We rent warehouse equipment by the month and want to add a driverless truck that moves single pallets. Customers' staff handle rented units roughly, and our technicians drive out to repair them.

1. We need a low autonomous pallet truck with two forks, 200 a year.
2. It carries 1,000 kg with the load centre 600 mm from the pallet's face.
3. It enters open-bottom pallets, 1,200 mm long and 1,000 mm wide, from the 1,000 mm side. The two openings are each 282 mm wide and 100 mm high, on either side of a 145 mm block.
4. It sets pallets down on stands 95 mm high.
5. With forks lowered and everything mounted, it is at most 1,700 mm long, 700 mm wide and 450 mm high, to pass under conveyors. Its outer turning radius is at most 1.5 m.
6. Loaded, it travels at 0.9 m/s or more. It climbs 3% ramps and crosses floor joints with 5 mm steps. Use is indoors.
7. It runs 6 h on a charge and charges itself at our 48 V docks. Their two contacts lie on the truck's centre line, 76 and 95 mm above the floor.
8. It weighs at most 170 kg, for our vans' tail lifts.
9. It meets ISO 3691-4 for driverless trucks.
10. A technician can change a worn drive tyre at the customer's site without taking the drive out. If the truck goes dead under a pallet, the load can be lowered and the truck rolled away.
11. Building one costs no more than €9,000. The maker is a sheet-metal and machining firm. There is no money for casting patterns or press tools, and the firm's deburring tumbler takes flat pieces up to 300 mm long.

# The design

**A short body behind long forks**

I start with where the load stands. Load rollers near the fork tips and drive wheels under the body share it. With the rollers 190 mm short of the tips, the wheelbase is 1,183 mm lowered, and the load centre is 410 mm from the rollers. The drive end takes 9.81 kN × 410/1,183 = 3.4 kN and each fork's rollers 3.2 kN.

Truck length looks generous at 1,700 mm, but the turning circle is stricter. With the drive wheels turned square, the truck pivots about the rollers. A body using all 1,700 mm would put its front corners 1.52 m from that pivot, over the limit. I make the body 254 mm deep and 624 mm wide.

Each fork is 184 mm wide, centred 203 mm from the middle. In the pallet opening that leaves 60 mm outside, 38 mm inside and 10 mm above. Solid forks 30 mm thick would weigh about 50 kg each, far too much of the 170 kg. I fold each from 5 mm S235 into a channel open below, about 14 kg. If the whole 4.9 kN stood on the load-centre line, the moment would be 3.2 kN × 410 mm = 1.3 kN·m. On a section modulus of about 14,700 mm³ that is some 90 MPa, against a yield of 235.

The channels also give me room that the body lacks: each holds a 48 V, 14 Ah battery module on a screwed tray.

**Turning without a steering motor**

Two fixed wheels driven at different speeds would be cheapest, but the load rollers cannot swivel and would be dragged sideways. One driven wheel on a turntable works, but it needs a drive twice as strong, and a second kind of motor and gear to steer it. The price aim decides: I put two equal driven wheels on one swivelling unit and steer it by their speed difference, so one kind of motor and reducer does both jobs. It turns 95° each way.

The unit must turn between link walls 246 mm apart, so each motor sits inside its wheel. On the ramp, 1,145 kg needs 337 N for the 3% slope and about 225 N for rolling at 2%, so 562 N. Each motor gives 1.25 N·m × 30 × 0.9 = 34 N·m, and two on 70 mm radius pull 964 N. At 4,200 rpm the truck runs at 1.03 m/s. The same torque turns the swivel with about 66 N·m. Tyre scrub at a standstill asks roughly 0.6 × 4.8 kN × 42 mm / 4 = 30 N·m, still to be tested.

The wheels hang on a rocker that tilts 2.9° each way. Over their 138 mm track that takes up 7 mm, enough for a 5 mm joint. Two sprung castors steady the front corners. The swivel is a bolted crossed roller bearing rated at 29.5 kN static. A weight of 5 kN and the wheels' peak push of 2.7 kN at the floor, 154 mm below it, load it like about 15 kN. Motor leads pass a slip ring in the hollow kingpin. It costs more than a loop of cable, but nothing twists.

**Raising both ends together**

The forks rise and the body stays down, so scanner and charging strips keep their height. A lift of 120 mm, less the 10 mm gap under the pallet, puts its feet 110 mm up.

Electric screws lose on room. The lift pins are 143 mm apart when closed, and 57 mm of stroke leaves 86 mm for two eyes, a nut and a thrust bearing, in a slot 65 mm wide. I use two hydraulic rams with 36 mm plungers. Each turns a bell crank that lifts the fork's heel and pulls a rod to the roller lever at the tip. An upper link makes a parallelogram with the crank and keeps the fork level.

The worst point is the top, where the ram's arm on the crank has fallen from 66 to 47 mm. Lifting 1,080 kg there takes 10.6 kN × 115 / (2 × 47.3) = 12.9 kN a ram, or 127 bar. I allow 150 with friction and set the relief at 165. A torque tube between the crank pivots would keep the sides in step, but 95 mm above the floor it would run through the 140 mm drive wheels. A gear flow divider does it instead.

The pull rod works hardest with the forks down: 3.2 kN × 183 / 37 = about 16 kN, or 100 MPa in its M16 thread. It has a different pitch at each end, so turning it in place levels the fork.

**What the shop makes**

At 200 a year without press tools or castings, flat pieces are laser-cut and bent, and round ones turned. The plates that hold the lift's pins are S355, 8 or 10 mm thick. I keep them under 300 mm so that they can be tumbled; longer flat pieces get a machined chamfer where hands reach. Pin bores are reamed in line after welding, since welded plates would not line up otherwise. Link pins are case-hardened 16MnCr5 in lined bushes. Polyurethane treads are the exception that needs moulds, and those are small.

Motors, reducers, brakes, bearings, power pack, batteries, scanner and controllers are bought. For ISO 3691-4 I add a safety controller that reads speed and direction, ultrasonic sensors below the scanner's plane, and a contact edge along the foot of the body's front.

Battery and signal cables cross from fork to body in S-shaped loops of at least 60 mm radius, clipped at both ends. Hoses run from the flow divider to the swinging rams.

**Putting it together and mending it**

The linkages go into the fork frame from below. The body frame is lowered over the cranks and pinned, and the complete drive unit rises under its bridge. The power pack and the electronics tray follow, then cover and deck.

For a tyre change, the technician raises the empty forks, locks them, blocks the link walls, turns the drive square and removes a hatch between the forks. Without the lock, only the rams would hold the forks up over the technician's arms. So two M8 screws, kept in the post behind the scanner, go in from the truck's sides before anyone reaches under the forks, for the blocks too. Each passes through the plate beside the fork's heel into a 12 mm hole in the fork's wall, and catches the fork within 2 mm. A prop on the floor would come loose as the body goes up on its blocks. The empty forks weigh 80 kg, or 0.8 kN. If one screw took it all, 8.5 mm out from its plate, that would be 6.7 N·m, some 250 MPa in its core against a yield of 640 for class 8.8. The screws are not for a loaded fork. The tyre is moulded on a steel band that slides off once the hub cap is off, so bearings and reducer stay. A service socket takes outside 24 V to release the brakes or lower the load.

**Against the brief**

- Load, 1,000 kg at 600 mm: to be tested. Static sums give 90 MPa of 235 in the forks, 100 of 345 in the rods and, at 230 bar proof pressure, 23 × 53.2 / 6.8 = 180 of 335 in the ram barrels. Fatigue in the rods' threads and the welds must be worked out before release. The margin in lifting is thin: by estimate, no more than about 1,110 kg reaches full height. A test at 1.5 times the load is still due.
- Pallet entry: met by size, with 38 mm or more beside the forks and 10 mm above; automatic entry is to be tested. A pallet 800 mm wide would leave 5 mm outside, too little for automatic entry.
- Stands of 95 mm: met by geometry, with 15 mm over; sag under load is to be tested.
- Envelope: met, at 1,518 × 624 × 397 mm over contact edge and antennas, against 1,700 × 700 × 450. Turning radius: met, 1.34 m of the 1.5 allowed, with forks lowered, the worse end.
- Speed: met body first, 1.03 m/s against 0.9. Missed forks first and in sharp turns, where the short sensor fields hold the truck to 0.3 m/s. Will the buyer accept that pace there, with longer runs made body first? Going faster would take longer safety fields at the fork tips and sides, and more free floor around the truck.
- Ramp: met, 964 N against 562. At a 3% crest the belly drops 9 mm of its 16. Floor joints: missed from a standstill, to be tested on the move. The rocker takes up 7 mm, but with the forks raised the 80 mm load rollers stand nearer the load centre and carry 6.8 kN. To climb 5 mm from rest they need about 6.8 kN × 0.55 = 3.7 kN, and the drives peak at 2.7 kN. If the truck stops against a step, its program must back it off and take a run, a routine still to be written: at 0.3 m/s its 1,145 kg carry 52 J, and raising 6.8 kN by 5 mm takes 34 J.
- Six hours: missed if it travels loaded throughout, to be tested in mixed work. Using 80% of 1,344 Wh allows 179 W on average, and rolling alone takes 225 N × 1.03 m/s = 232 W. The buyer must tell us the share of loaded travel; a high one needs larger batteries.
- Docking: the strips sit on the centre line at 76 and 95 mm, so their place is met; charging at the dock is to be tested.
- Mass: 145 kg estimated, to be weighed.
- ISO 3691-4: to be assessed. I estimate a stop of 0.51 m inside a 0.7 m field. Forks first, only plain distance sensors look ahead. Either safety-rated ones replace them, or the assessment must show that 0.3 m/s in a marked zone is enough.
- Tyre change: the lock screws hold the empty forks by calculation; the whole job is to be tried on the first truck. Dead-truck recovery: provided for, to be tried on the first truck.
- Rough handling: not shown. Knocks on hood, antennas and cover are to be tried, and whatever breaks made stronger.
- €9,000: not costed. Steering without its own motor, folded forks and the absence of casting and press tools serve it.

design.py (build123d, millimetres) builds the pieces and their assembly, and ends with product, the parts list, where each made piece names the folder of its shop programs. Its other words: bodies: what moves as one, the first standing still; joins: how the copies of a body hold; joints: a tree, each at 0 in the pose drawn; stops: copies that meet at the end of a range; loops: pins that close a linkage; couples: gears, screws, belts and cables; rolls: how it runs on the floor; springs: their two ends; cables: drawn only; order: each copy with the way it comes from, and how far; show: about six seconds of the product at work; along: threaded on before the wire is fixed; slings: cloth or cord fast to two bodies; carries: the load of its use; yearly: how many are made in a year; spec: the ratings, loads, sizes and flows of such a product; drives: what moves each axis; tools: tool points with their payload. Part 1 of 5:

FILE: design.py
"""Low-profile autonomous pallet truck, 1 t. X runs across, Y toward the fork tips."""

import math

from build123d import *


SIDES = (-1, 1)
SIDE_NAME = {-1: "left", 1: "right"}
UP, DOWN, FRONT, REAR, ACROSS = (0, 0, 1), (0, 0, -1), (0, -1, 0), (0, 1, 0), (1, 0, 0)
STANDING = (Align.CENTER, Align.CENTER, Align.MIN)
HANGING = (Align.CENTER, Align.CENTER, Align.MAX)
PITCH = {3: 0.5, 4: 0.7, 5: 0.8, 6: 1, 8: 1.25}  # ISO metric coarse
CLEARANCE = {3: 3.4, 4: 4.5, 5: 5.5, 6: 6.6, 8: 9}
CLINCH = {3: (4.2, 4.2), 4: (5.4, 7.9), 5: (6.4, 8.7)}  # hole and body of self-clinching fasteners
LEAD_IN = 0.5
EDGE_BREAK = 0.3  # the chamfer mill leaves it on cut edges that a hand meets; it is not drawn
ROLLER_PRESS, RIM_PRESS = 0.02, 0.03  # seats of outer rings that turn are N7


def polar(radius, angle, centre=(0, 0)):
    return (centre[0] + radius * math.cos(math.radians(angle)), centre[1] + radius * math.sin(math.radians(angle)))


def circle_of(diameter, count, first=0):
    return [polar(diameter / 2, first + k * 360 / count) for k in range(count)]


def corners(x, y, centre=(0, 0)):
    return [(centre[0] + i * x, centre[1] + j * y) for i in SIDES for j in SIDES]


def spread(points, centre):
    return [(centre[0] + x, centre[1] + y) for x, y in points]


# Forks, for open-bottom pallets of 1200 x 1000 (EPAL 3), where they leave 60 outside and 38 inside. A 1200 x 800 leaves 5, too little for automatic entry
FORK_LENGTH, FORK_WIDTH, FORK_X = 1200, 184, 203
PALLET_Y = 20  # the pallet stop; it and its switches stay a finger's room behind the cover
FORK_END = PALLET_Y + FORK_LENGTH
FORK_TOP, FORK_LOW, FORK_T, FORK_BEND = 90, 16, 5, 5
FORK_ROOF = FORK_TOP - FORK_T
FORK_INSIDE = FORK_WIDTH / 2 - FORK_T
HEEL_Y, TIP_Y, TAPER_Y = -80, 1075, 1110
NOSE_WIDTH, NOSE_BEND, TIP_T = 90, 8, 15
TIP_UNDER = FORK_TOP - TIP_T
PALLET_EYE_Y, PALLET_EYE_D, PALLET_EYE_EARS = 1122, 30, 22
SIGHT_HOLES, SIGHT_D = corners(62, 58, (0, 942)), 10  # in the top of each fork, over the arms of the roller lever
NOSE_EYE_Z, NOSE_EYE_D = 50, 18
TIP_POSTS, TIP_POST_L = [(-62, 1102), (62, 1102), (-36, 1186), (36, 1186)], 50
TIP_LIGHT_Y, PAN_T = 1160, 3
CROSS_T, CROSS_TOP, CROSS_HALF = 12, 135, 262
PALLET_SWITCH, PALLET_SWITCH_SCREWS, SWITCH_WINDOW = (235, 106), 12, 10  # it faces the cross board, lifted or not
SWITCH_CABLE_Y, GROMMET_D = PALLET_Y - CROSS_T - 7, 8
RIB_Y, RIB_T, RIB_SCREW_X = (70, 730), 10, (-72, 0, 60)
TIP_CABLE, BATTERY_CABLE = (81, 36), (26, 54)  # ways through the ribs
BATTERY, BATTERY_X, BATTERY_Y, BATTERY_SCREWS = (96, 610, 62), 26, 415, (30, 270)

# Lift linkage, as (y, z) with the forks lowered
LIFT = 120
LINK_X = 163.5
PIN_D, PIN_PLAY, PIN_HEAD, PIN_HEAD_T, BUSH_OD, BUSH_L = 20, 0.04, 26, 3, 23, 20
LINK_BUSH = (PIN_D, BUSH_OD, 11.5, 30)  # ISO 3547, flanged
SPIGOT_D, SPIGOT_PRESS = 18, 0.04
CLIP_GROOVE, CLIP_SLOT, CLIP_T, CLIP_END = 19, 1.3, 1.2, 2.5  # DIN 471, 20 x 1.2
SHIM_D = 28  # DIN 988
CLIP_SHIM = 1  # under the head, picked from none to 2 to suit the width of the welded clevis
CLIP_ROOM = CLIP_SHIM + 0.2
SIDE_SHIM = 1.5  # inside each clevis, on both sides: picked from none to 3, they take up 1 in its width and 2 in its place
PLATE_T, EYE_GAP, WALL_T, WALL_GAP = 10, 38, 8, 65
PLATE_OFFSET = (EYE_GAP + PLATE_T) / 2
WALL_OFFSET = (WALL_GAP + WALL_T) / 2
LINK_WIDTH = EYE_GAP + 2 * PLATE_T
LINK_GRIP = WALL_GAP + 2 * WALL_T
SIDE_ROOM = (WALL_GAP - LINK_WIDTH) / 2
CRANK_PIN_L, PIN_CAP_T, PIN_CAP_PILOT = LINK_WIDTH + 1, 1.5, (12, 3)
CRANK_ARM, CRANK_ROD_ARM, CRANK_ROD_ANGLE, CRANK_RAM_ARM, CRANK_RAM_ANGLE = 130, 32, 70, 66, 183
CRANK_SLOPE = math.degrees(math.asin(LIFT / 2 / CRANK_ARM))
CRANK_SWING = 2 * CRANK_SLOPE
HEEL_PIN, EAR_PIN = (-45, 35), (-64, 118)
CRANK_PIN = polar(CRANK_ARM, 180 - CRANK_SLOPE, HEEL_PIN)
LINK_PIN = polar(CRANK_ARM, 180 - CRANK_SLOPE, EAR_PIN)
ROD_FRONT = polar(CRANK_ROD_ARM, CRANK_ROD_ANGLE - CRANK_SLOPE, HEEL_PIN)
RAM_FOOT = polar(CRANK_RAM_ARM, CRANK_RAM_ANGLE, CRANK_PIN)
RAM_TOP = (-243, 234)
BOSS_R, RAM_BOSS_R, CRANK_HUB_D, LINK_WEB = 16, 19, 40, 24
ROLLER_D, ROLLER_W, TREAD, ROLLER_Y = 80, 55, 8, 1030
ROLLER_BEARING, ROLLER_SEAT, SHIM_T = (20, 47, 14), 14.1, 2  # 6204; the outer shims are picked from 1 to 3 to suit the welded lever
ROLLER_AXLE = (ROLLER_Y, ROLLER_D / 2)
LEVER_ARM, LEVER_ROD_ARM, LEVER_ROD_ANGLE, LEVER_Z = 185, 38, 72, 67  # the rod's arm about the lever's pin never falls under 30, and the forks rise level within 0.5
LEVER_SLOPE = math.degrees(math.asin((LEVER_Z - ROLLER_D / 2) / LEVER_ARM))
LEVER_PIN = polar(LEVER_ARM, 180 - LEVER_SLOPE, ROLLER_AXLE)
ROD_REAR = polar(LEVER_ROD_ARM, -LEVER_SLOPE - LEVER_ROD_ANGLE, LEVER_PIN)
LEVER_HALF = FORK_X - LINK_X + LINK_WIDTH / 2
LEVER_TUBE_D, LEVER_LONG_TUBE = 30, 2 * LEVER_HALF - LINK_WIDTH - PLATE_T
PIVOT_LUG_X = LEVER_HALF + SIDE_ROOM + PLATE_T / 2
LEVER_PIN_L, KEEPER_M, KEEPER_L, KEEPER_LEAN = 164, 6, 12, 60
KEEPER_HEAD = polar(LEVER_TUBE_D / 2, KEEPER_LEAN - 90, LEVER_PIN)
ROD_D, ROD_THREAD, ROD_EYE, ROD_EYE_L, ROD_ENGAGED = 16, 45, (EYE_GAP - 1, 30), 60, 28
ROD_PITCH, JAM_NUT_T = {"front": 2, "rear": 1.5}, 8
ROD_FLATS, ROD_END = 17, ROD_THREAD + 4  # hexagon bar, turned down at both ends
ROD_SPAN = math.dist(ROD_FRONT, ROD_REAR)
ROD_L = ROD_SPAN - 2 * (ROD_EYE_L - ROD_ENGAGED)

# Rams, measured from the top pin
RAM_CLOSED = math.dist(RAM_TOP, RAM_FOOT)
RAM_STROKE = round(math.dist(RAM_TOP, polar(CRANK_RAM_ARM, CRANK_RAM_ANGLE + CRANK_SWING, CRANK_PIN)) - RAM_CLOSED, 1)
PLUNGER_D, BARREL_D, BARREL_BORE, RAM_END, RAM_FLOOR, RAM_PORT_Z = 36, 60, 42, 17, 18, 25
PLUNGER_FOOT, FOOT_L, SEAL_RAMP = 32, 16, 15  # the seals pass clear over the foot and its bore, and open on a ramp of 15 degrees
HOSE_D, HOSE_BORE, BURST_VALVE_D = 8, 4, 2.5  # a hose-burst valve in each port stands wide open up to 4 l/min, and then shuts
WORKING_BAR, RELIEF_BAR, PROOF_BAR = 150, 165, 230  # the rated load asks the first at the top, with friction
COLLAR_Z = (26, 32)
GLAND_Z = COLLAR_Z[1] + RAM_STROKE
GLAND_THREAD, GLAND_PITCH, GLAND_THREAD_END, GLAND_DEEP, GLAND_L = 52, 1.5, 12, 20, 26
SEAL_GROOVE, WIPER_GROOVE = (46, 5, 13), (44, 19, 24)  # diameter, from, to
WIPER_MOUTH, WIPER_H = 41.5, 8  # housing to ISO 6195 A: the lip stands out of the gland

# Body
BODY_HALF, BODY_FRONT, BODY_REAR = 312, -282, -28
CREASE_X, FACET_Y, REAR_FLAT_X, REAR_CORNER_Y = 168, -244, 256, -94
COVER_T, COVER_LOW, COVER_TOP, COVER_SEAM_Y = 1.5, 108, 257, -116
COVER_GAP = 2  # to the frame, all round; grommets bridge it at the screws
SKIN = COVER_T + COVER_GAP
NOTCH_Z, NOTCH_Y = 212, (-155, -137)
REAR_HALF, FINGER_ROOM, NOTCH_END_Y = 107, 26, -100
BELLOWS_DEEP, BELLOWS_FOLDS, BELLOWS_CORNER, BELLOWS_SCREW_X = 10, 10, 62, (140, 230)
BELLOWS_FOOT, BELLOWS_HEAD = (12, 2), 16  # width of the flange and its thickness; height of the top bar
REAR_EDGE = FORK_TOP + BELLOWS_FOOT[1] + LIFT + FINGER_ROOM
SKIRT_T, SKIRT_LOW, SKIRT_STEP, SKIRT_STEP_X, SKIRT_SEAM_X, SKIRT_END_Y = 3, 16, 26, 274, 100, -142
SEAM = 0.5
SKIRT_TOP = COVER_LOW - SEAM
DECK_T, DECK_HALF = 3, 166
DECK_TOP = COVER_TOP + DECK_T
VENT, VENT_D = (205, -205), 38
COVER_SCREW, FACET_SCREW_ALONG, REAR_SCREWS = (152, 116), 132, corners(80, 38, (0, 202))
WHEEL_WAY, HATCH, HATCH_SCREWS = (75, 144), (95, 150), corners(86, 50, (0, 82))  # half width and top of the opening in the rear panel, and of its hatch
DECK_TAB, CORNER_SCREW_X = (18, 3), 156  # side and thickness of the tab under each front corner of the deck
CORNER_SCREWS = [(s * CORNER_SCREW_X, BODY_FRONT + COVER_T + DECK_TAB[0] / 2) for s in SIDES]
PANEL_SCREWS = corners(85, 23, (0, 69))
SKIRT_FRONT_SCREWS, SKIRT_SIDE_SCREWS = [(114, 46), (114, 92)], [(-190, 42), (-190, 92)]
EDGE_H, EDGE_RAIL_T, EDGE_RUBBER_T, EDGE_ALONG = 20, 6, 10, 104  # the contact edge round the foot of the skirt
EDGE_SCREW_X, EDGE_SCREW_ALONG, EDGE_SCREW_Z, EDGE_LEAD_X, EDGE_LEAD_D = (40, 150), 90, 22, 72, 6
LOW_EYE, LOW_EYE_D, LOW_EYE_L = (145, 66), 18, 24  # they watch the floor under the scanner's plane
STRIP, STRIP_Z = (92, 10, 5), (76, 95)
STRIP_SCREW_X, TERMINAL_X, SLEEVE = 20, 38, (8, 6)
STRIP_MID = sum(STRIP_Z) / 2
INSULATOR, INSULATOR_SCREWS = (134, 46, 5), corners(60, 15)
FACET_ANGLE = math.degrees(math.atan2(FACET_Y - BODY_FRONT, BODY_HALF - CREASE_X))
LIGHT_ALONG, LIGHT_Z, LENS, LENS_FLANGE = 92, 101, (86, 12, 4.5), (90, 28, 3.5)
LIGHT_DROP, LIGHT_SCREWS, BOARD_T = 7, [(-36, -14), (36, -14)], 1.6
LED_COUNT, LED_PITCH = 7, 12

# Body frame
FRAME_T, FRAME_LOW, FRONT_WALL_TOP, SIDE_WALL_TOP, BULKHEAD_Y, REAR_PANEL_T = 4, 28, 150, 208, -88, 3
FRAME_FRONT, FRAME_SIDE, FRAME_REAR = BODY_FRONT + SKIN, BODY_HALF - SKIN, BODY_REAR - SKIN
BAY_HALF = LINK_X - LINK_GRIP / 2
BAY_OUTER = LINK_X + LINK_GRIP / 2
WALL_LOW, OUTER_WALL_TOP = 30, 255
WALL_WINDOW, WALL_NOTCH, HOSE_WAY = ((-162, 224), (104, 44)), ((-275, 98), (50, 36)), ((-131, 204), (42, 28))
TOOL_WAY_D = SHIM_D + 1  # in the side walls, for the reamer and the pins
CHEEK_GAP, CHEEK_END = 4, -55
FORK_LOCK, FORK_LOCK_HOLE, FORK_LOCK_STOW = (-67, 60), 12, 13.5  # hole in each fork's outer wall, as (y, z) with the forks lowered; its screws are kept in the sensor post, so far from its middle
SERVICE_AT, SERVICE_D = (-116, 160), 16
SIDE_EYE = (-116, 55)  # as the low eyes, for the flanks
DECK_SCREW_Y = (-264, -104)
LIFT_SWITCHES = [(-118, 41), (-107, 144)]  # the crank covers each for the last 5 or 6 mm of the forks' travel
LIFT_SWITCH_X, LIFT_SWITCH_L = LINK_X + LINK_WIDTH / 2 + 2, 24
LOOP_POST_X, LOOP_FORK_Y, LOOP_BODY_Y, LOOP_POST_L = (211, 237), 30, -100, 50  # battery cores, signal cables; the span between the clips swings with the crank
LOOP_SLOT, LOOP_NOTCH_Y = ((237, 89), (46, 22)), -58
BAND_D, BAND_W, BAND_T, BAND_REACH, BAND_LEGS, BAND_WASHER = 10, 10, 1.2, 13, 2.6, 0.8  # P-clips
SHELF_Z, SHELF_T, SHELF_CABLE = 73, 8, (272, -112)
SHELF_RELIEF = (8, 32)  # keeps the shelf and its seam clear of the crank pivot's head and shim
SIDE_BAY_X = 254
CASTOR, CASTOR_D, CASTOR_TRAIL, CASTOR_HOLES, CASTOR_TRAVEL = (SIDE_BAY_X, -184), 50, 20, 22.5, 10
SHELF_SCREWS = corners(30, 45, (SIDE_BAY_X, -182))
PACK_AT, PACK_PLAN, PAD_T = (SIDE_BAY_X, -180), (88, 112), 3
BRACKET_X, BRACKET_T, BRACKET_BEND, BRACKET_TOP = 297, 3, 4, 248
CONTACTORS, CONVERTER_AT, FUSE_AT = [(-218 + 38 * k, 128) for k in range(3)], (-180, 190), (-180, 234)
CONTACTOR_EARS, CONVERTER_EARS, FUSE_EARS = 27, 48, 42
DIODE_AT, DIODE, DIODE_EARS, DIODE_POLES = (-250, 185), (25, 38, 12), 15, 6  # SOT-227, on a bare patch of the right outer wall, which takes its 16 W
DIODE_SCREWS = spread([(0, k * DIODE_EARS) for k in SIDES], DIODE_AT)
CASE_Z, FRONT_TAB_TOP = 178, 204  # three cased units hang under the electronics tray, two on the front wall and one on the rear panel
SAFETY_X, SAFETY, SAFETY_SCREWS = 36, (160, 36, 50), corners(60, 15)
DOCK_X, DOCK, DOCK_SCREWS = -86, (60, 30, 50), [(-20, 0), (20, 0)]
DIVIDER, DIVIDER_SCREWS = (120, 38, 50), corners(40, 15)

# Steering
STEER_Y, STEER_RANGE = -153, 95
WHEEL_D = 140
AXLE_Z = WHEEL_D / 2
ROCKER_D, ROCKER_BORE, ROCKER_HALF, ROCKER_FLAT = 114, 88, 41, 55.5
CROWN_GROOVE = (24, 50)  # width, and floor above the axle: the slip ring's leads run through it to a socket on each leg of the yoke
LEAD_ANGLE, LEAD_Z, LEAD_BUSH = -40, 12, (20, 10, 6)  # where each motor's leads leave the rocker; their plug passes the hole
MOTOR_SOCKET_Z, MOTOR_SOCKET, MOTOR_SOCKET_EARS, SOCKET_WAY_D = 30, (22, 18, 30), 16, 14
MOTOR_PLUG, PLUG_THREAD, PLUG_OUT = (18, 34), (16, 0.75, 6), 19
YOKE_T, YOKE_W, YOKE_BEND, YOKE_RISE, YOKE_DROP, YOKE_PILOT = 10, 76, 20, 59, 22, 40
ROCK_RANGE = round(math.degrees(math.acos(ROCKER_D / 2 / math.hypot(YOKE_W / 2, YOKE_RISE)) - math.atan2(YOKE_W / 2, YOKE_RISE)), 1)
TRUNNION_D, TRUNNION_L, TRUNNION_FLANGE, TRUNNION_SCREWS = 16, 22, (38, 4), circle_of(28, 3, 90)
YOKE_TOP = AXLE_Z + YOKE_RISE + YOKE_T
SLEW_Z, SLEW, SLEW_PITCH, SLEW_SINK = 147, (55, 120, 15), 85, 5.4  # bolted crossed roller bearing
SLEW_INNER_SCREWS, SLEW_OUTER_SCREWS = circle_of(65, 8, 22.5), circle_of(105, 8, 22.5)
BRIDGE_Z, BRIDGE_T, BRIDGE_FRONT = 172, 10, -228
BRIDGE_TOP = BRIDGE_Z + BRIDGE_T
HOUSING_D, HOUSING_T, HOUSING_BORE = 154, 16, 94
HOUSING_SCREWS, HOUSING_DOWELS = circle_of(138, 4, 45), circle_of(138, 2, 160)
KINGPIN_BORE, KINGPIN_NECK, KINGPIN_TOP, PEG_D, PEG_L, PEG_PLAY = 34, 40, 201, 10, 28, 0.05
SLIP_RING_L, SLIP_STUB, SLIP_FLATS, SLIP_TOP = 68, 20, 16, 212
PEG_Z, RING_Z, RING_D = BRIDGE_Z + 4, BRIDGE_TOP + 1, 81.5
RING_SET_Z, RING_HUB, RING_DOG = 14, 56, (2.5, 2)  # the set screw's dog point enters the kingpin, so the ring goes back on at the same zero
READER, READER_FACE, READER_SINK, READER_SCREWS = (25, 35, 10), RING_D / 2 + 0.2, 3.2, [(58, -14), (58, 14)]

# Wheel drive, measured outward from the middle of the rocker
MOTOR_TORQUE, MOTOR_PEAK, MOTOR_RPM, REDUCTION, GEAR_EFFICIENCY = 1.25, 3.5, 4200, 30, 0.9
BRAKE_Z, BRAKE_D, BRAKE_SCREWS = (7, 37), 76, circle_of(66, 3, LEAD_ANGLE + 60)
SHIELD_Z, SHIELD_SCREWS = (37, 43), circle_of(79, 3, LEAD_ANGLE + 30)
FLANGE_Z, FLANGE_SCREWS = 47, circle_of(99, 6, 30)
STATOR_D, STACK_Z, WINDING, ROTOR_BORE = 70, (52, 70), 5, 40
MOTOR_BEARING, MOTOR_BEARING_Z = (10, 22, 6), (43, 76)  # 6900
SHAFT_Z, SHAFT_FLAT = (10, 92), 4
WHEEL_BEARING, WHEEL_BEARING_Z, AXLE_SHOULDER = (80, 100, 10), (53, 71), 85  # 61816-2RS/C3: the wider clearance takes up the press in the rim and the growth of the warm aluminium housing
MOTOR_END = 82
REDUCER_Z, REDUCER_SCREWS, OUTPUT_Z, OUTPUT_SCREWS = (81, 99), circle_of(74, 8, 22.5), 103, circle_of(44, 6)
TYRE_Z, TYRE_BAND_D, TYRE_BAND_T = (48, 90), WHEEL_D - 2 * TREAD, 3
RIM_Z, RIM_D, RIM_SCREWS = (TYRE_Z[0], TYRE_Z[1] - TYRE_BAND_T), TYRE_BAND_D - 2 * TYRE_BAND_T, circle_of(109, 8)
CAP_FLANGE, CAP_T = 4, 5

# Electronics tray
TRAY_POST_L, TRAY_T = 25, 2
TRAY_TOP = BRIDGE_TOP + TRAY_POST_L + TRAY_T
TRAY_POSTS = [(s * x, y) for s in SIDES for x, y in ((100, -216), (112, -104))]
DRIVER_AT, DRIVER, DRIVER_SCREWS = (0, -229), (170, 70, 28), corners(79, 24)
COMPUTER_AT, COMPUTER, COMPUTER_SCREWS = (-54, -84), (86, 88, 36), corners(30, 39)
PLUGS = {"left fork": (-28.5, -37), "valve": (-12, -37), "drives": (-0.5, -37), "lights": (11, -37), "buttons": (22.5, -37), "supply": (34, -37),
         "coils": (43, -21), "lift switches": (43, -3), "right fork": (43, 17), "safety": (-43, -17), "computer": (-43, 7), "lamp": (-43, 18), "dock": (-43, 28.5),
         "key": (-27, 39), "locks": (-12, 39), "pressure": (3, 39), "service": (20, 39)}
LOCKS_AT = (-6, -50)
LIGHT_PLUG = (0, -14)
CONTROL_AT, CONTROL, CONTROL_SCREWS, CONTROL_POST_L = (48, -84), (100, 88), corners(45, 39), 8

# On the deck
SCANNER_Y, SCANNER_D, SCANNER_H, SCANNER_SCREWS = -210, 62, 46, circle_of(44, 3, 90)
BASE, BASE_SCREWS = (120, 78, 5), corners(48, 24)
HOOD_Z, HOOD_T, HOOD_HALF, HOOD_FRONT = 312, 10, 34, -244
HEAD_Y, HEAD, HEAD_WALL, HEAD_SCREWS = -140, (84, 60, 16), 2.5, corners(35, 23)
HEAD_Z = HOOD_Z + HOOD_T
POST, POST_SCREWS, POST_BORE = (30, 40), [(0, -14), (0, 14)], 14
PUCK_X, PUCK_Y, ANTENNA_Z, ANTENNA_LEAN, ANTENNA_L = 24, 4, 7, 9, 68
STOP_AT, STOP_BOX, STOP_WALL, STOP_SCREWS = (-85, -134), (52, 52, 68), 3, corners(20, 20)
KEY_AT, KEY_D, BUTTON_AT = (95, -140), 22, (152, -190)
DECK_GROMMETS, DECK_GROMMET_D = [(0, SCANNER_Y), STOP_AT], 14


# ---------------------------------------------------------------- sketches and features that pieces share

def outline(points, rounds=0):
    """A polygon; rounds is one radius for all corners, or a radius for each."""
    radii = rounds if isinstance(rounds, (list, tuple)) else [rounds] * len(points)
    with BuildSketch() as shape:
        with BuildLine():
            Polyline(*points, close=True)
        make_face()
        for point, radius in zip(points, radii):
            if radius:
                fillet(shape.vertices().sort_by_distance((*point, 0))[0], radius)
    return shape.sketch


def wrapped(*bosses):
    """The outline of a lever: a band drawn anticlockwise round (centre, radius) bosses. A negative radius is a hollow."""
    def normal(a, b):
        (ax, ay), (bx, by) = a[0], b[0]
        return math.degrees(math.atan2(by - ay, bx - ax) - math.acos((a[1] - b[1]) / math.dist(a[0], b[0])))

    with BuildSketch() as shape:
        with BuildLine():
            for before, boss, after in zip([bosses[-1], *bosses], bosses, [*bosses[1:], bosses[0]]):
                (centre, radius), come, go = boss, normal(before, boss), normal(boss, after)
                if radius:
                    turn = (go - come) % 360 - (360 if radius < 0 else 0)
                    ThreePointArc(*[polar(radius, come + turn * k / 2, centre) for k in range(3)])
                Line(polar(radius, go, centre), polar(after[1], go, after[0]))
        make_face()
    return shape.sketch


def shifted(path, by):
    """A path of straight lines, moved to its left."""
    ways = [math.degrees(math.atan2(b[1] - a[1], b[0] - a[0])) for a, b in zip(path, path[1:])]
    halves = [(come, ((go - come + 180) % 360 - 180) / 2) for come, go in zip([ways[0], *ways], [*ways, ways[-1]])]
    return [polar(by / math.cos(math.radians(half)), come + half + 90, point) for point, (come, half) in zip(path, halves)]


def bent(path, thickness, radius):
    """The section of a bent sheet that lies to the left of the path; radius is the inside one."""
    lefts = [(b[0] - a[0]) * (c[1] - b[1]) > (b[1] - a[1]) * (c[0] - b[0]) for a, b, c in zip(path, path[1:], path[2:])]
    near = [0, *(radius + thickness * left for left in lefts), 0]
    far = [0, *(radius + thickness * (not left) for left in lefts), 0]
    return outline([*path, *shifted(path, thickness)[::-1]], near + far[::-1])


def turned(*points):
    """The half section of a round piece, from (diameter, z) or (diameter, z, chamfer) corners."""
    with BuildSketch(Plane.XZ) as half:
        with BuildLine():
            Polyline(*[(p[0] / 2, p[1]) for p in points], close=True)
        make_face()
        for p in points:
            if len(p) == 3:
                chamfer(half.vertices().sort_by_distance((p[0] / 2, p[1], 0))[0], p[2])
    return half.sketch


def drilled(at, d, depth, along=DOWN, **more):
    return {"at": at, "along": along, "d": d, "depth": depth, **more}


def reamed(at, d, depth, along=DOWN, **more):
    return drilled(at, d - 0.3, depth, along, ream=d, **more)


def pin_bore(at, d, depth, along=DOWN):
    """Reamed right through, with a lead-in at both mouths."""
    return reamed(at, d, depth, along, countersink=d + 2 * LEAD_IN, exit=tuple(Vector(at) + Vector(along) * depth))


def countersunk(at, m, depth, along=DOWN):
    return drilled(at, CLEARANCE[m], depth, along, countersink=round(2.24 * m, 1))  # ISO 10642


def clinched(at, m, depth, along=DOWN):
    return drilled(at, CLINCH[m][0], depth, along)


def tapped(at, m, depth, along=DOWN, pitch=None, blind=False):
    """Depth is the thread's; a blind hole is drilled three pitches deeper."""
    pitch = pitch or PITCH[m]
    return drilled(at, round(m - pitch, 2), depth + 3 * pitch * blind, along, tap=m, tap_depth=depth, pitch=pitch, blind=blind)


def cut_holes(holes):
    """Cuts a list of holes in the piece that is being built. Threads are plain, at their major diameter."""
    for hole in holes:
        with Locations(Plane(hole["at"], z_dir=-Vector(hole["along"]))):
            Cylinder(hole.get("ream", hole["d"]) / 2, hole["depth"], align=HANGING, mode=Mode.SUBTRACT)
            if "tap" in hole:
                Cylinder(hole["tap"] / 2, hole["tap_depth"], align=HANGING, mode=Mode.SUBTRACT)
            if "countersink" in hole:
                Cone(0, hole["countersink"] / 2, hole["countersink"] / 2, align=HANGING, mode=Mode.SUBTRACT)
            if "exit" in hole:
                with Locations((0, 0, -hole["depth"])):
                    Cone(hole["countersink"] / 2, 0, hole["countersink"] / 2, align=STANDING, mode=Mode.SUBTRACT)
            if hole.get("blind"):
                with Locations((0, 0, -hole["depth"])):
                    Cone(0, hole["d"] / 2, 0.3 * hole["d"], align=HANGING, mode=Mode.SUBTRACT)


def seen_from(point, origin):
    return (point[0] - origin[0], point[1] - origin[1])


def facet(side, along=LIGHT_ALONG, z=LIGHT_Z):
    """The frame's face behind a front facet: z looks outward, y up."""
    crease = shifted([(0, BODY_FRONT), (CREASE_X, BODY_FRONT), (BODY_HALF, FACET_Y)], SKIN)[1]
    x, y = polar(along, FACET_ANGLE, crease)
    return Plane((side * x, y, z), x_dir=(*polar(1, side * FACET_ANGLE), 0), z_dir=(*polar(1, side * FACET_ANGLE - 90), 0))


def behind_facet(x):
    """Where the inside of the front wall lies at x."""
    crease = shifted(body_front(0)[2:5], SKIN + FRAME_T)[1]
    return crease[1] + (x - crease[0]) * math.tan(math.radians(FACET_ANGLE))


def frame_front(along):
    """The frame's outside in plan, from one facet round the front to the other."""
    return [tuple(facet(s, end).origin)[:2] for s, end in ((-1, along), (-1, 0), (1, 0), (1, along))]


def body_front(end_y):
    """The cover's outside in plan, from one side round the front to the other."""
    right = [(CREASE_X, BODY_FRONT), (BODY_HALF, FACET_Y), (BODY_HALF, end_y)]
    return [(-x, y) for x, y in right[::-1]] + right


def body_rear():
    right = [(BODY_HALF, COVER_SEAM_Y), (BODY_HALF, REAR_CORNER_Y), (REAR_FLAT_X, BODY_REAR)]
    return right + [(-x, y) for x, y in right[::-1]]


# ---------------------------------------------------------------- skin

COVER_BEND = 3
COVER_FIXINGS = [at for s in SIDES for at in (Plane((s * COVER_SCREW[0], FRAME_FRONT, COVER_SCREW[1]), z_dir=FRONT), facet(s, FACET_SCREW_ALONG, COVER_SCREW[1]))]  # on the frame, z outward
COVER_HOLES = [drilled(tuple(at.offset(SKIN).origin), GROMMET_D, COVER_T, tuple(-at.z_dir)) for at in COVER_FIXINGS]
BELLOWS_SCREWS = [(s * x, REAR_EDGE + BELLOWS_HEAD / 2) for s in SIDES for x in BELLOWS_SCREW_X]


def make_front_cover():
    """White band round the front. Its sides are notched where the forks rise."""
    with BuildPart() as cover:
        extrude(Plane.XY.offset(COVER_LOW) * bent(body_front(COVER_SEAM_Y), COVER_T, COVER_BEND), COVER_TOP - COVER_LOW, dir=UP)
        with BuildSketch(Plane.YZ):
            Polygon((NOTCH_Y[0], COVER_LOW), (0, COVER_LOW), (0, NOTCH_Z), (NOTCH_Y[1], NOTCH_Z), align=None)
        extrude(amount=BODY_HALF + 1, both=True, mode=Mode.SUBTRACT)
        cut_holes(COVER_HOLES)
    return cover.part


def make_rear_cover():
    """White band round the rear. It hangs down between the forks to the wheel hatch, and leaves a finger's room over them when they are raised."""
    with BuildPart() as cover:
        extrude(Plane.XY.offset(REAR_EDGE) * bent(body_rear(), COVER_T, COVER_BEND), COVER_TOP - REAR_EDGE, dir=UP)
        with Locations([(s * (BODY_HALF - COVER_T / 2), (COVER_SEAM_Y + NOTCH_END_Y) / 2, NOTCH_Z) for s in SIDES]):
            Box(COVER_T, NOTCH_END_Y - COVER_SEAM_Y, REAR_EDGE - NOTCH_Z, align=STANDING)
        with Locations((0, BODY_REAR - COVER_T / 2, REAR_EDGE)):
            Box(2 * REAR_HALF, COVER_T, REAR_EDGE - HATCH[1] - COVER_GAP, align=HANGING)
        cut_holes([drilled((x, BODY_REAR, z), d, COVER_T, FRONT) for d, screws in ((GROMMET_D, REAR_SCREWS), (CLEARANCE[4], BELLOWS_SCREWS)) for x, z in screws])
    return cover.part


def make_shoulder():
    """Top of the white cover beside the deck, with a ring of vent slots."""
    start = DECK_HALF + SEAM
    plan = [(start, BODY_FRONT), (CREASE_X, BODY_FRONT), (BODY_HALF, FACET_Y), (BODY_HALF, REAR_CORNER_Y), (REAR_FLAT_X, BODY_REAR), (start, BODY_REAR)]
    with BuildPart() as shoulder:
        extrude(outline(plan, [0, *[COVER_BEND + COVER_T] * 4, 0]), COVER_T, dir=UP)
        with BuildSketch():
            with Locations(VENT):
                with PolarLocations(VENT_D / 2, 6):
                    SlotOverall(13, 4, rotation=90)
        extrude(amount=COVER_T, mode=Mode.SUBTRACT)
    return shoulder.part


DECK_TAB_HOLES = [tapped((0, 0, DECK_TAB[1]), 4, DECK_TAB[1])]


def make_deck_tab():
    side, thick = DECK_TAB
    with BuildPart() as tab:
        Box(side, side, thick, align=STANDING)
        cut_holes(DECK_TAB_HOLES)
    return tab.part


def edge_screws(side):
    """Where the contact edge is screwed on from behind, with z looking outward: in the contact panel, in the skirt's front and in its facet."""
    return [*(Plane((side * x, FRAME_FRONT, EDGE_SCREW_Z), z_dir=FRONT) for x in EDGE_SCREW_X), facet(side, EDGE_SCREW_ALONG, EDGE_SCREW_Z)]


def skirt_holes(side):
    return [tapped(tuple(facet(side).from_local_coords((x, y, SKIRT_T))), 3, SKIRT_T, tuple(-facet(side).z_dir)) for x, y in LIGHT_SCREWS] + [
        *(drilled(tuple(at.offset(SKIRT_T).origin), CLEARANCE[4], SKIRT_T, tuple(-at.z_dir)) for at in edge_screws(side)[1:]),
        tapped((side * LOW_EYE[0], FRAME_FRONT - SKIRT_T, LOW_EYE[1]), LOW_EYE_D, SKIRT_T, REAR, pitch=1),
        *(countersunk((side * x, FRAME_FRONT - SKIRT_T, z), 4, SKIRT_T, REAR) for x, z in SKIRT_FRONT_SCREWS),
        *(countersunk((side * (FRAME_SIDE + SKIRT_T), y, z), 4, SKIRT_T, (-side, 0, 0)) for y, z in SKIRT_SIDE_SCREWS)]


def make_right_skirt():
    """Black corner of the base, with a notch for the light. Its lower edge steps up at the corner."""
    path = shifted([(SKIRT_SEAM_X + SEAM, BODY_FRONT), *body_front(SKIRT_END_Y)[3:]], SKIN - SKIRT_T)
    step, rise = SKIRT_STEP_X - CREASE_X - LIGHT_ALONG, SKIRT_STEP - SKIRT_LOW
    with BuildPart() as skirt:
        extrude(Plane.XY.offset(SKIRT_LOW) * bent(path, SKIRT_T, SKIRT_T), SKIRT_TOP - SKIRT_LOW, dir=UP)
        with BuildSketch(facet(1)):
            with Locations((0, LENS[1] / 2)):
                Rectangle(LENS[0] + 1, 2 * LENS[1] + 1)
        extrude(amount=SKIRT_T, mode=Mode.SUBTRACT)
        with BuildSketch(facet(1, z=SKIRT_LOW).offset(SKIRT_T)):
            Polygon((step, 0), (BODY_HALF, 0), (BODY_HALF, rise), (step + rise, rise), align=None)
        extrude(amount=BODY_FRONT - SKIRT_END_Y, mode=Mode.SUBTRACT)
        cut_holes(skirt_holes(1))
    return skirt.part


def make_left_skirt():
    with BuildPart() as skirt:
        add(make_right_skirt())
        mirror(about=Plane.YZ, mode=Mode.REPLACE)
    return skirt.part


CONTACT_PANEL_HOLES = [*(countersunk((x, z, SKIRT_T), 4, SKIRT_T) for x, z in PANEL_SCREWS),
                       *(tapped((x, STRIP_MID + z, SKIRT_T), 3, SKIRT_T) for x, z in INSULATOR_SCREWS),
                       *(drilled((s * EDGE_SCREW_X[0], EDGE_SCREW_Z, SKIRT_T), CLEARANCE[4], SKIRT_T) for s in SIDES),
                       drilled((EDGE_LEAD_X, EDGE_SCREW_Z, SKIRT_T), EDGE_LEAD_D + 0.5, SKIRT_T)]


def make_contact_panel():
    """Middle of the black base, with the window for the charging strips."""
    with BuildPart() as panel:
        with BuildSketch():
            with Locations((0, (SKIRT_LOW + SKIRT_TOP) / 2)):
                Rectangle(2 * SKIRT_SEAM_X, SKIRT_TOP - SKIRT_LOW)
            with Locations((0, STRIP_MID)):
                RectangleRounded(STRIP[0] + 6, STRIP_Z[1] - STRIP_Z[0] + STRIP[1] + 6, 2, mode=Mode.SUBTRACT)
        extrude(amount=SKIRT_T)
        cut_holes(CONTACT_PANEL_HOLES)
    return panel.part


STRIP_SCREWS, TERMINALS = ([(s * x, z - STRIP_MID) for z in STRIP_Z for s in SIDES] for x in (STRIP_SCREW_X, TERMINAL_X))
INSULATOR_HOLES = [drilled((x, y, INSULATOR[2]), d, INSULATOR[2]) for d, holes in (
    (CLEARANCE[3], INSULATOR_SCREWS), (CLEARANCE[4], STRIP_SCREWS), (SLEEVE[0] + 0.5, TERMINALS)) for x, y in holes]
STRIP_HOLES = [tapped((s * x, 0, STRIP[2]), 4, STRIP[2]) for s in SIDES for x in (STRIP_SCREW_X, TERMINAL_X)]


def make_insulator():
    with BuildPart() as plate:
        with BuildSketch():
            RectangleRounded(*INSULATOR[:2], 3)
        extrude(amount=INSULATOR[2])
        cut_holes(INSULATOR_HOLES)
    return plate.part


def make_charging_strip():
    with BuildPart() as strip:
        with BuildSketch():
            RectangleRounded(*STRIP[:2], 2)
        extrude(amount=STRIP[2])
        cut_holes(STRIP_HOLES)
    return strip.part


def make_contact_sleeve():
    """Stands free in the insulator, so that its screw clamps terminal, sleeve and strip copper on copper."""
    with BuildPart() as sleeve:
        revolve(turned((CLEARANCE[4], 0), (SLEEVE[0], 0, 0.3), (SLEEVE[0], SLEEVE[1], 0.3), (CLEARANCE[4], SLEEVE[1])), Axis.Z)
    return sleeve.part


def make_lens():
    """Hollow light bar on a flange. The light board closes it from behind."""
    with BuildPart() as lens:
        with BuildSketch():
            RectangleRounded(*LENS[:2], 2)
        extrude(amount=LENS[2])
        fillet(lens.edges().group_by(Axis.Z)[-1], 1)
        with BuildSketch():
            with Locations((0, -LIGHT_DROP)):
                RectangleRounded(*LENS_FLANGE[:2], 2)
        extrude(amount=-LENS_FLANGE[2])
        with BuildSketch(Plane.XY.offset(-LENS_FLANGE[2])):
            RectangleRounded(LENS[0] - 4, LENS[1] - 4, 1)
        extrude(amount=LENS_FLANGE[2] + LENS[2] - 2, mode=Mode.SUBTRACT)
        with BuildSketch():
            with Locations((0, LIGHT_SCREWS[0][1])):
                RectangleRounded(44, 10, 1)  # room for the resistor and the plug's pins
            with Locations(LIGHT_SCREWS):
                Circle(CLEARANCE[3] / 2)
        extrude(amount=-LENS_FLANGE[2], mode=Mode.SUBTRACT)
    return lens.part


def make_light_board():
    with BuildPart() as board:
        with BuildSketch():
            with Locations((0, -LIGHT_DROP)):
                Rectangle(*LENS_FLANGE[:2])
            with Locations(LIGHT_SCREWS):
                Circle(1.6, mode=Mode.SUBTRACT)
        extrude(amount=BOARD_T)
    return board.part


# ---------------------------------------------------------------- deck and what stands on it

DECK_SCREWS = [(s * (LINK_X - WALL_OFFSET), y) for s in SIDES for y in DECK_SCREW_Y]
DECK_HOLES = [*(countersunk((x, y, DECK_T), 4, DECK_T) for x, y in DECK_SCREWS),
              *(drilled((x, y, DECK_T), CLEARANCE[4], DECK_T) for x, y in CORNER_SCREWS),
              *(clinched((x, SCANNER_Y + y, DECK_T), 5, DECK_T) for x, y in BASE_SCREWS)]


def make_deck():
    with BuildPart() as deck:
        with BuildSketch():
            with Locations((0, (BODY_FRONT + BODY_REAR) / 2)):
                RectangleRounded(2 * DECK_HALF, BODY_REAR - BODY_FRONT, 1.5)
            with Locations([(s * BUTTON_AT[0], BUTTON_AT[1]) for s in SIDES]):
                Circle(8.1, mode=Mode.SUBTRACT)  # 16 mm panel switches
            with Locations(KEY_AT):
                Circle(KEY_D / 2 + 0.15, mode=Mode.SUBTRACT)
            with Locations((0, HEAD_Y)):
                Circle(POST_BORE / 2 + 1, mode=Mode.SUBTRACT)  # cable way
            with Locations(DECK_GROMMETS):
                Circle(DECK_GROMMET_D / 2, mode=Mode.SUBTRACT)
            with Locations([(x, HEAD_Y + y) for x, y in POST_SCREWS]):
                Circle(CLEARANCE[5] / 2, mode=Mode.SUBTRACT)
            with Locations([(STOP_AT[0] + x, STOP_AT[1] + y) for x, y in STOP_SCREWS]):
                Circle(CLEARANCE[3] / 2, mode=Mode.SUBTRACT)
        extrude(amount=DECK_T)
        cut_holes(DECK_HOLES)
    return deck.part


SCANNER_BASE_HOLES = [countersunk((x, y, 0), 4, BASE[2], UP) for x, y in SCANNER_SCREWS]


def make_scanner_base():
    with BuildPart() as base:
        with BuildSketch() as plan:
            Rectangle(*BASE[:2])
            chamfer(plan.vertices(), 10)
            Circle(DECK_GROMMET_D / 2 + 4, mode=Mode.SUBTRACT)
            with Locations(BASE_SCREWS):
                Circle(CLEARANCE[5] / 2, mode=Mode.SUBTRACT)
        extrude(amount=BASE[2])
        cut_holes(SCANNER_BASE_HOLES)
    return base.part


POST_H = HOOD_Z - DECK_TOP
POST_HOLES = [drilled((0, 0, POST_H), POST_BORE, POST_H),
              *(tapped((POST[0] / 2, s * FORK_LOCK_STOW, POST_H / 2), 8, POST[0], (-1, 0, 0)) for s in SIDES),
              *(tapped((x, y, z), 5, 12, way, blind=True) for z, way in ((0, UP), (POST_H, DOWN)) for x, y in POST_SCREWS)]


def make_sensor_post():
    with BuildPart() as post:
        Box(*POST, POST_H, align=STANDING)
        cut_holes(POST_HOLES)
    return post.part


HOOD_HOLES = [*(countersunk((x, y, HOOD_T), 5, HOOD_T) for x, y in POST_SCREWS),
              *(drilled((x, y, HOOD_T), CLEARANCE[3], HOOD_T) for x, y in HEAD_SCREWS)]


def make_scanner_hood():
    """Roof over the scanner; its rear part is the floor of the radio head."""
    front, (half, deep) = HOOD_FRONT - HEAD_Y, (HEAD[0] / 2, HEAD[1] / 2)
    right = [(HOOD_HALF, front), (HOOD_HALF, -deep), (half, -deep), (half, deep)]
    with BuildPart() as hood:
        extrude(outline(right + [(-x, y) for x, y in right[::-1]], [6, 3, 4, 4, 4, 4, 3, 6]), HOOD_T, dir=UP)
        Hole(POST_BORE / 2)
        cut_holes(HOOD_HOLES)
    return hood.part


def make_radio_head():
    """Cap that carries the antennas and the status lamp."""
    wide, deep, high = HEAD
    with BuildPart() as head:
        with BuildSketch():
            RectangleRounded(wide, deep, 4)
        extrude(amount=high)
        fillet(head.edges().group_by(Axis.Z)[-1], 1.5)
        with BuildSketch():
            RectangleRounded(wide - 2 * HEAD_WALL, deep - 2 * HEAD_WALL, 1.5)
            with Locations(HEAD_SCREWS):
                RectangleRounded(10, 10, 2, mode=Mode.SUBTRACT)  # screw bosses
        extrude(amount=high - HEAD_WALL, mode=Mode.SUBTRACT)
        with Locations(HEAD_SCREWS):
            Cylinder(1.15, 11, align=STANDING, mode=Mode.SUBTRACT)
        cut_holes([*(drilled((s * PUCK_X, PUCK_Y, high), 10.3, HEAD_WALL) for s in SIDES), drilled((0, PUCK_Y, high), 6.3, HEAD_WALL),
                   *(drilled((s * wide / 2, 0, ANTENNA_Z), 6.5, HEAD_WALL, (-s, 0, 0)) for s in SIDES)])  # SMA bulkheads
    return head.part


def make_stop_box():
    wide, deep, high = STOP_BOX
    with BuildPart() as box:
        with BuildSketch():
            RectangleRounded(wide, deep, 3)
        extrude(amount=high)
        fillet(box.edges().group_by(Axis.Z)[-1], 1.5)
        with BuildSketch():
            Rectangle(wide - 2 * STOP_WALL, deep - 2 * STOP_WALL)
            with Locations(STOP_SCREWS):
                RectangleRounded(9, 9, 1.5, mode=Mode.SUBTRACT)  # screw bosses
        extrude(amount=high - STOP_WALL, mode=Mode.SUBTRACT)
        with Locations(STOP_SCREWS):
            Cylinder(1.15, 12, align=STANDING, mode=Mode.SUBTRACT)
        Hole(8.15)  # 16 mm stop button
    return box.part


# ---------------------------------------------------------------- fork frame

BELLOWS_FOOT_SCREWS = [(x, BODY_REAR - COVER_T + BELLOWS_FOOT[0] / 2) for x in BELLOWS_SCREW_X]
FORK_HOLES = [*(drilled((s * FORK_WIDTH / 2, *LEVER_PIN), BUSH_OD + 1, FORK_T, (-s, 0, 0)) for s in SIDES),
              *(tapped((x - FORK_X, y, FORK_TOP), 4, FORK_T) for x, y in [*BELLOWS_FOOT_SCREWS, *((x, LOOP_FORK_Y) for x in LOOP_POST_X)])]


def make_right_fork():
    """Channel, open below. Both walls are open on the axes of the heel's and the lever's pin, for the reamer, the pins and a drift."""
    half = FORK_WIDTH / 2
    with BuildPart() as fork:
        extrude(Plane.XZ.offset(-HEEL_Y) * bent([(half, FORK_LOW), (half, FORK_TOP), (-half, FORK_TOP), (-half, FORK_LOW)], FORK_T, FORK_BEND), TIP_Y - HEEL_Y, dir=REAR)
        with BuildSketch(Plane.XY.offset(FORK_ROOF)):
            with Locations((LOOP_SLOT[0][0] - FORK_X, HEEL_Y)):
                RectangleRounded(LOOP_SLOT[1][0], 2 * (LOOP_NOTCH_Y - HEEL_Y), 6)  # room for the cables' loops
        extrude(amount=FORK_T, mode=Mode.SUBTRACT)
        cut_holes([*FORK_HOLES, drilled((-half, *HEEL_PIN), TOOL_WAY_D, FORK_T, (1, 0, 0)), drilled((half, *HEEL_PIN), PIN_D + 1, FORK_T, (-1, 0, 0)),
                   drilled((PALLET_SWITCH[0] - FORK_X, SWITCH_CABLE_Y, FORK_TOP), GROMMET_D, FORK_T),
                   drilled((half, *FORK_LOCK), FORK_LOCK_HOLE, FORK_T, (-1, 0, 0))])
        cut_holes([drilled((x, y, FORK_TOP), SIGHT_D, FORK_T) for x, y in SIGHT_HOLES])
    return fork.part


def make_left_fork():
    with BuildPart() as fork:
        add(make_right_fork())
        mirror(about=Plane.YZ, mode=Mode.REPLACE)
    return fork.part


TIP_RIGHT = [(FORK_WIDTH / 2, TIP_Y), (FORK_WIDTH / 2, TAPER_Y), (NOSE_WIDTH / 2, FORK_END)]
TIP_PLAN = TIP_RIGHT + [(-x, y) for x, y in TIP_RIGHT[::-1]]
TIP_EDGE = FORK_BEND + FORK_T

TIP_PLATE_HOLES = [*(tapped((x, y, 0), 4, 7.5, UP, blind=True) for x, y in TIP_POSTS),
                   *(tapped((s * PALLET_EYE_EARS, PALLET_EYE_Y, 0), 4, 7.5, UP, blind=True) for s in SIDES)]


def make_tip_plate():
    """Tapered top of the tip. Its edge is rounded to run on from the channel's bend."""
    with BuildPart() as tip:
        extrude(outline(TIP_PLAN, [0, *[NOSE_BEND + FORK_T] * 4, 0]), TIP_T, dir=UP)
        fillet(tip.edges().group_by(Axis.Z)[-1].sort_by(Axis.Y)[1:], TIP_EDGE)
        with Locations((0, PALLET_EYE_Y)):
            Hole(PALLET_EYE_D / 2 + 0.25)
        cut_holes(TIP_PLATE_HOLES)
    return tip.part


NOSE_HOLES = [tapped((0, FORK_END, NOSE_EYE_Z), NOSE_EYE_D, FORK_T, FRONT, pitch=1)]


def make_nose_band():
    with BuildPart() as nose:
        extrude(Plane.XY.offset(FORK_LOW) * bent(TIP_PLAN, FORK_T, NOSE_BEND), TIP_UNDER - FORK_LOW, dir=UP)
        cut_holes(NOSE_HOLES)
    return nose.part


TIP_LIGHT_SCREWS = [(x, TIP_LIGHT_Y + y) for x, y in LIGHT_SCREWS]
TIP_FLOOR_HOLES = [*(countersunk((x, y, 0), 4, PAN_T, UP) for x, y in TIP_POSTS), *(tapped((x, y, PAN_T), 3, PAN_T) for x, y in TIP_LIGHT_SCREWS)]


def make_tip_floor():
    """Closes the tip from below; the floor light shines through its slot."""
    with BuildPart() as floor:
        extrude(outline(shifted(TIP_PLAN, FORK_T + 1), [2, *[NOSE_BEND] * 4, 2]), PAN_T, dir=UP)
        with BuildSketch():
            with Locations((0, TIP_LIGHT_Y)):
                RectangleRounded(LENS[0] + 1, LENS[1] + 1, 2)
        extrude(amount=PAN_T, mode=Mode.SUBTRACT)
        cut_holes(TIP_FLOOR_HOLES)
    return floor.part


CROSS_HOLES = [*(drilled((s * PALLET_SWITCH[0], PALLET_SWITCH[1], CROSS_T), SWITCH_WINDOW, CROSS_T) for s in SIDES),
               *(tapped((s * PALLET_SWITCH[0] + k * PALLET_SWITCH_SCREWS, PALLET_SWITCH[1], CROSS_T), 4, CROSS_T) for s in SIDES for k in SIDES)]


def make_cross_plate():
    """Ties the forks together and is the stop for the pallet."""
    inner = FORK_X - FORK_WIDTH / 2
    right = [(inner, FORK_LOW), (inner, FORK_TOP), (CROSS_HALF, FORK_TOP), (CROSS_HALF, CROSS_TOP)]
    with BuildPart() as plate:
        extrude(outline(right + [(-x, z) for x, z in right[::-1]], [0, TIP_EDGE, 0, 10, 10, 0, TIP_EDGE, 0]), CROSS_T, dir=UP)
        cut_holes(CROSS_HOLES)
    return plate.part


HEEL_LUG_HOLES = [pin_bore((*HEEL_PIN, WALL_T), PIN_D, WALL_T)]
EAR_HOLES = [pin_bore((*EAR_PIN, WALL_T), PIN_D, WALL_T)]
PIVOT_LUG_HOLES = [pin_bore((*LEVER_PIN, PLATE_T), BUSH_OD, PLATE_T)]


def make_heel_lug():
    with BuildPart() as lug:
        extrude(wrapped((HEEL_PIN, HEEL_PIN[1] - FORK_LOW), ((RIB_Y[0], 50), 0), ((RIB_Y[0], FORK_ROOF), 0), ((HEEL_Y + 2, FORK_ROOF), 0), ((HEEL_Y + 2, 50), 0)), WALL_T, dir=UP)
        cut_holes(HEEL_LUG_HOLES)
    return lug.part


def make_link_ear():
    with BuildPart() as ear:
        extrude(wrapped((EAR_PIN, BOSS_R), ((EAR_PIN[0] - BOSS_R, FORK_TOP), 0), ((EAR_PIN[0] + BOSS_R, FORK_TOP), 0)), WALL_T, dir=UP)
        cut_holes(EAR_HOLES)
    return ear.part


def make_pivot_lug():
    y = LEVER_PIN[0]
    with BuildPart() as lug:
        extrude(wrapped((LEVER_PIN, 22), ((y + 55, FORK_ROOF - 10), 0), ((y + 55, FORK_ROOF), 0), ((y - 55, FORK_ROOF), 0), ((y - 55, FORK_ROOF - 10), 0)), PLATE_T, dir=UP)
        cut_holes(PIVOT_LUG_HOLES)
    return lug.part


RIB_LOW = FORK_LOW + PAN_T
RIB_HOLES = [tapped((x, RIB_LOW, RIB_T / 2), 4, 10, REAR, blind=True) for x in RIB_SCREW_X]


def make_fork_rib():
    """Stiffens the channel and carries the battery tray. It is open for the rod and the cables."""
    with BuildPart() as rib:
        with BuildSketch() as flat:
            with Locations((0, (RIB_LOW + FORK_ROOF) / 2)):
                Rectangle(2 * FORK_INSIDE - SEAM, FORK_ROOF - RIB_LOW)
            chamfer(flat.vertices().group_by(Axis.Y)[-1], 7)
            with Locations((LINK_X - FORK_X, RIB_LOW)):
                SlotOverall(2 * (FORK_ROOF - 10 - RIB_LOW), ROD_D + 8, rotation=90, mode=Mode.SUBTRACT)
            with Locations((FORK_INSIDE, TIP_CABLE[1])):
                SlotOverall(26, 14, mode=Mode.SUBTRACT)
            with Locations(BATTERY_CABLE):
                Circle(13, mode=Mode.SUBTRACT)
        extrude(amount=RIB_T)
        cut_holes(RIB_HOLES)
    return rib.part


BATTERY_TRAY_SCREWS = [(x, y + RIB_T / 2) for y in RIB_Y for x in RIB_SCREW_X]
BATTERY_FEET = corners(*BATTERY_SCREWS, (BATTERY_X, BATTERY_Y))
TRAY_MID = (RIB_Y[0] + RIB_Y[1] + RIB_T) / 2


def battery_tray_holes(side):
    return [countersunk((side * x, y, 0), 4, PAN_T, UP) for x, y in BATTERY_TRAY_SCREWS + BATTERY_FEET]


def make_right_battery_tray():
    with BuildPart() as tray:
        with BuildSketch():
            with Locations((0, TRAY_MID)):
                RectangleRounded(2 * FORK_INSIDE - 4, RIB_Y[1] - RIB_Y[0] + RIB_T + 10, 4)
        extrude(amount=PAN_T)
        cut_holes(battery_tray_holes(1))
    return tray.part


def make_left_battery_tray():
    with BuildPart() as tray:
        add(make_right_battery_tray())
        mirror(about=Plane.YZ, mode=Mode.REPLACE)
    return tray.part


# ---------------------------------------------------------------- lift linkage

CRANK_POINTS = {name: seen_from(point, CRANK_PIN) for name, point in (("pivot", CRANK_PIN), ("heel", HEEL_PIN), ("rod", ROD_FRONT), ("ram", RAM_FOOT))}
CRANK_HOLES = [pin_bore((*point, PLATE_T), BUSH_OD if name in ("pivot", "heel") else PIN_D, PLATE_T) for name, point in CRANK_POINTS.items()]
PIN_CAP_SEAT = CRANK_PIN_L / 2 - PIN_CAP_PILOT[1] - 0.3
CRANK_PIN_HOLES = [tapped((0, 0, k * PIN_CAP_SEAT), 5, 10, (0, 0, -k), blind=True) for k in SIDES]
PIN_CAP_HOLES = [countersunk((0, 0, PIN_CAP_T), 5, PIN_CAP_T + PIN_CAP_PILOT[1])]
LEVER_AXLE, LEVER_EYE = seen_from(ROLLER_AXLE, LEVER_PIN), seen_from(ROD_REAR, LEVER_PIN)
LEVER_LUG_HOLES = [pin_bore((0, 0, PLATE_T), PIN_D, PLATE_T), pin_bore((*LEVER_EYE, PLATE_T), SPIGOT_D, PLATE_T)]
LEVER_ARM_HOLES = [pin_bore((*point, PLATE_T), PIN_D, PLATE_T) for point in ((0, 0), LEVER_EYE, LEVER_AXLE)]


def make_crank_plate():
    """Half of a bell crank. The hollow in its back clears the fork's roof."""
    pivot, heel, rod, ram = CRANK_POINTS.values()
    with BuildPart() as plate:
        extrude(wrapped((ram, RAM_BOSS_R), (heel, 19), (rod, BOSS_R), ((85, 14), -30), (pivot, 25)), PLATE_T, dir=UP)
        cut_holes(CRANK_HOLES)
    return plate.part


def make_link_web():
    with BuildPart() as web:
        with BuildSketch():
            Rectangle(CRANK_ARM - 2 * BOSS_R + 8, LINK_WEB)
            with GridLocations(CRANK_ARM, 0, 2, 1):
                Circle(BOSS_R, mode=Mode.SUBTRACT)
        extrude(amount=PLATE_T)
    return web.part


def tube_section(outer, bore, length, lead=0.5):
    return turned((bore, 0, lead), (outer, 0, 0.5), (outer, length, 0.5), (bore, length, lead))


def make_crank_hub():
    """Welded between the two plates, it makes the crank one piece."""
    with BuildPart() as hub:
        revolve(tube_section(CRANK_HUB_D, BUSH_OD, EYE_GAP), Axis.Z)
    return hub.part


def make_link_boss():
    with BuildPart() as boss:
        revolve(tube_section(2 * BOSS_R, BUSH_OD, LINK_WIDTH), Axis.Z)
    return boss.part


def make_lever_arm():
    with BuildPart() as arm:
        extrude(wrapped(((0, 0), BOSS_R), (LEVER_EYE, BOSS_R), (LEVER_AXLE, 18)), PLATE_T, dir=UP)
        cut_holes(LEVER_ARM_HOLES)
    return arm.part


def make_lever_lug():
    with BuildPart() as lug:
        extrude(wrapped(((0, 0), BOSS_R), (LEVER_EYE, BOSS_R), ((30, -12), 10)), PLATE_T, dir=UP)
        cut_holes(LEVER_LUG_HOLES)
    return lug.part


# The keeper screw passes behind the rod's eye into a blind hole, on the side of tube and pin that the rod's pull compresses
LEVER_TUBE_WALL = (LEVER_TUBE_D - PIN_D) / 2
LEVER_TUBE_HOLES = [tapped((0, -LEVER_TUBE_D / 2, EYE_GAP / 2), KEEPER_M, LEVER_TUBE_WALL + 1, REAR)]
LEVER_PIN_HOLES = [drilled((0, -PIN_D / 2, LINK_X - FORK_X), KEEPER_M + 0.2, KEEPER_L - LEVER_TUBE_WALL + 1, REAR, blind=True)]


def make_short_lever_tube():
    with BuildPart() as tube:
        revolve(tube_section(LEVER_TUBE_D, PIN_D, EYE_GAP), Axis.Z)
        cut_holes(LEVER_TUBE_HOLES)
    return tube.part


def make_long_lever_tube():
    """Carries the outer arm's torque, so its wall stays whole."""
    with BuildPart() as tube:
        revolve(tube_section(LEVER_TUBE_D, PIN_D, LEVER_LONG_TUBE), Axis.Z)
    return tube.part


def make_lever_pin():
    d, half = PIN_D - PIN_PLAY, LEVER_PIN_L / 2
    with BuildPart() as pin:
        revolve(turned((0, -half), (d, -half, 1), (d, half, 1), (0, half)), Axis.Z)
        cut_holes(LEVER_PIN_HOLES)
    return pin.part


def make_crank_pin():
    """Floats in the crank between two caps, so that the crank's eyes stay whole. Their screws are tightened against each other."""
    d, end, seat = PIN_D - PIN_PLAY, CRANK_PIN_L / 2, PIN_CAP_PILOT[0]
    with BuildPart() as pin:
        revolve(turned((0, -PIN_CAP_SEAT), (seat, -PIN_CAP_SEAT), (seat, -end), (d, -end, 0.8), (d, end, 0.8), (seat, end), (seat, PIN_CAP_SEAT), (0, PIN_CAP_SEAT)), Axis.Z)
        cut_holes(CRANK_PIN_HOLES)
    return pin.part


def make_pin_cap():
    pilot, deep = PIN_CAP_PILOT[0] - 0.1, PIN_CAP_PILOT[1]
    with BuildPart() as cap:
        revolve(turned((0, -deep), (pilot, -deep, 0.4), (pilot, 0), (PIN_HEAD, 0), (PIN_HEAD, PIN_CAP_T, 0.5), (0, PIN_CAP_T)), Axis.Z)
        cut_holes(PIN_CAP_HOLES)
    return cap.part


def make_eye_pin():
    """Passes through the lever's arm and the rod's eye, and is pressed into the lug."""
    d, spigot, shoulder, end = PIN_D - PIN_PLAY, SPIGOT_D + SPIGOT_PRESS, EYE_GAP / 2, LINK_WIDTH / 2
    with BuildPart() as pin:
        revolve(turned((0, -end), (d, -end, 0.8), (d, shoulder), (spigot, shoulder), (spigot, end, 0.8), (0, end)), Axis.Z)
    return pin.part
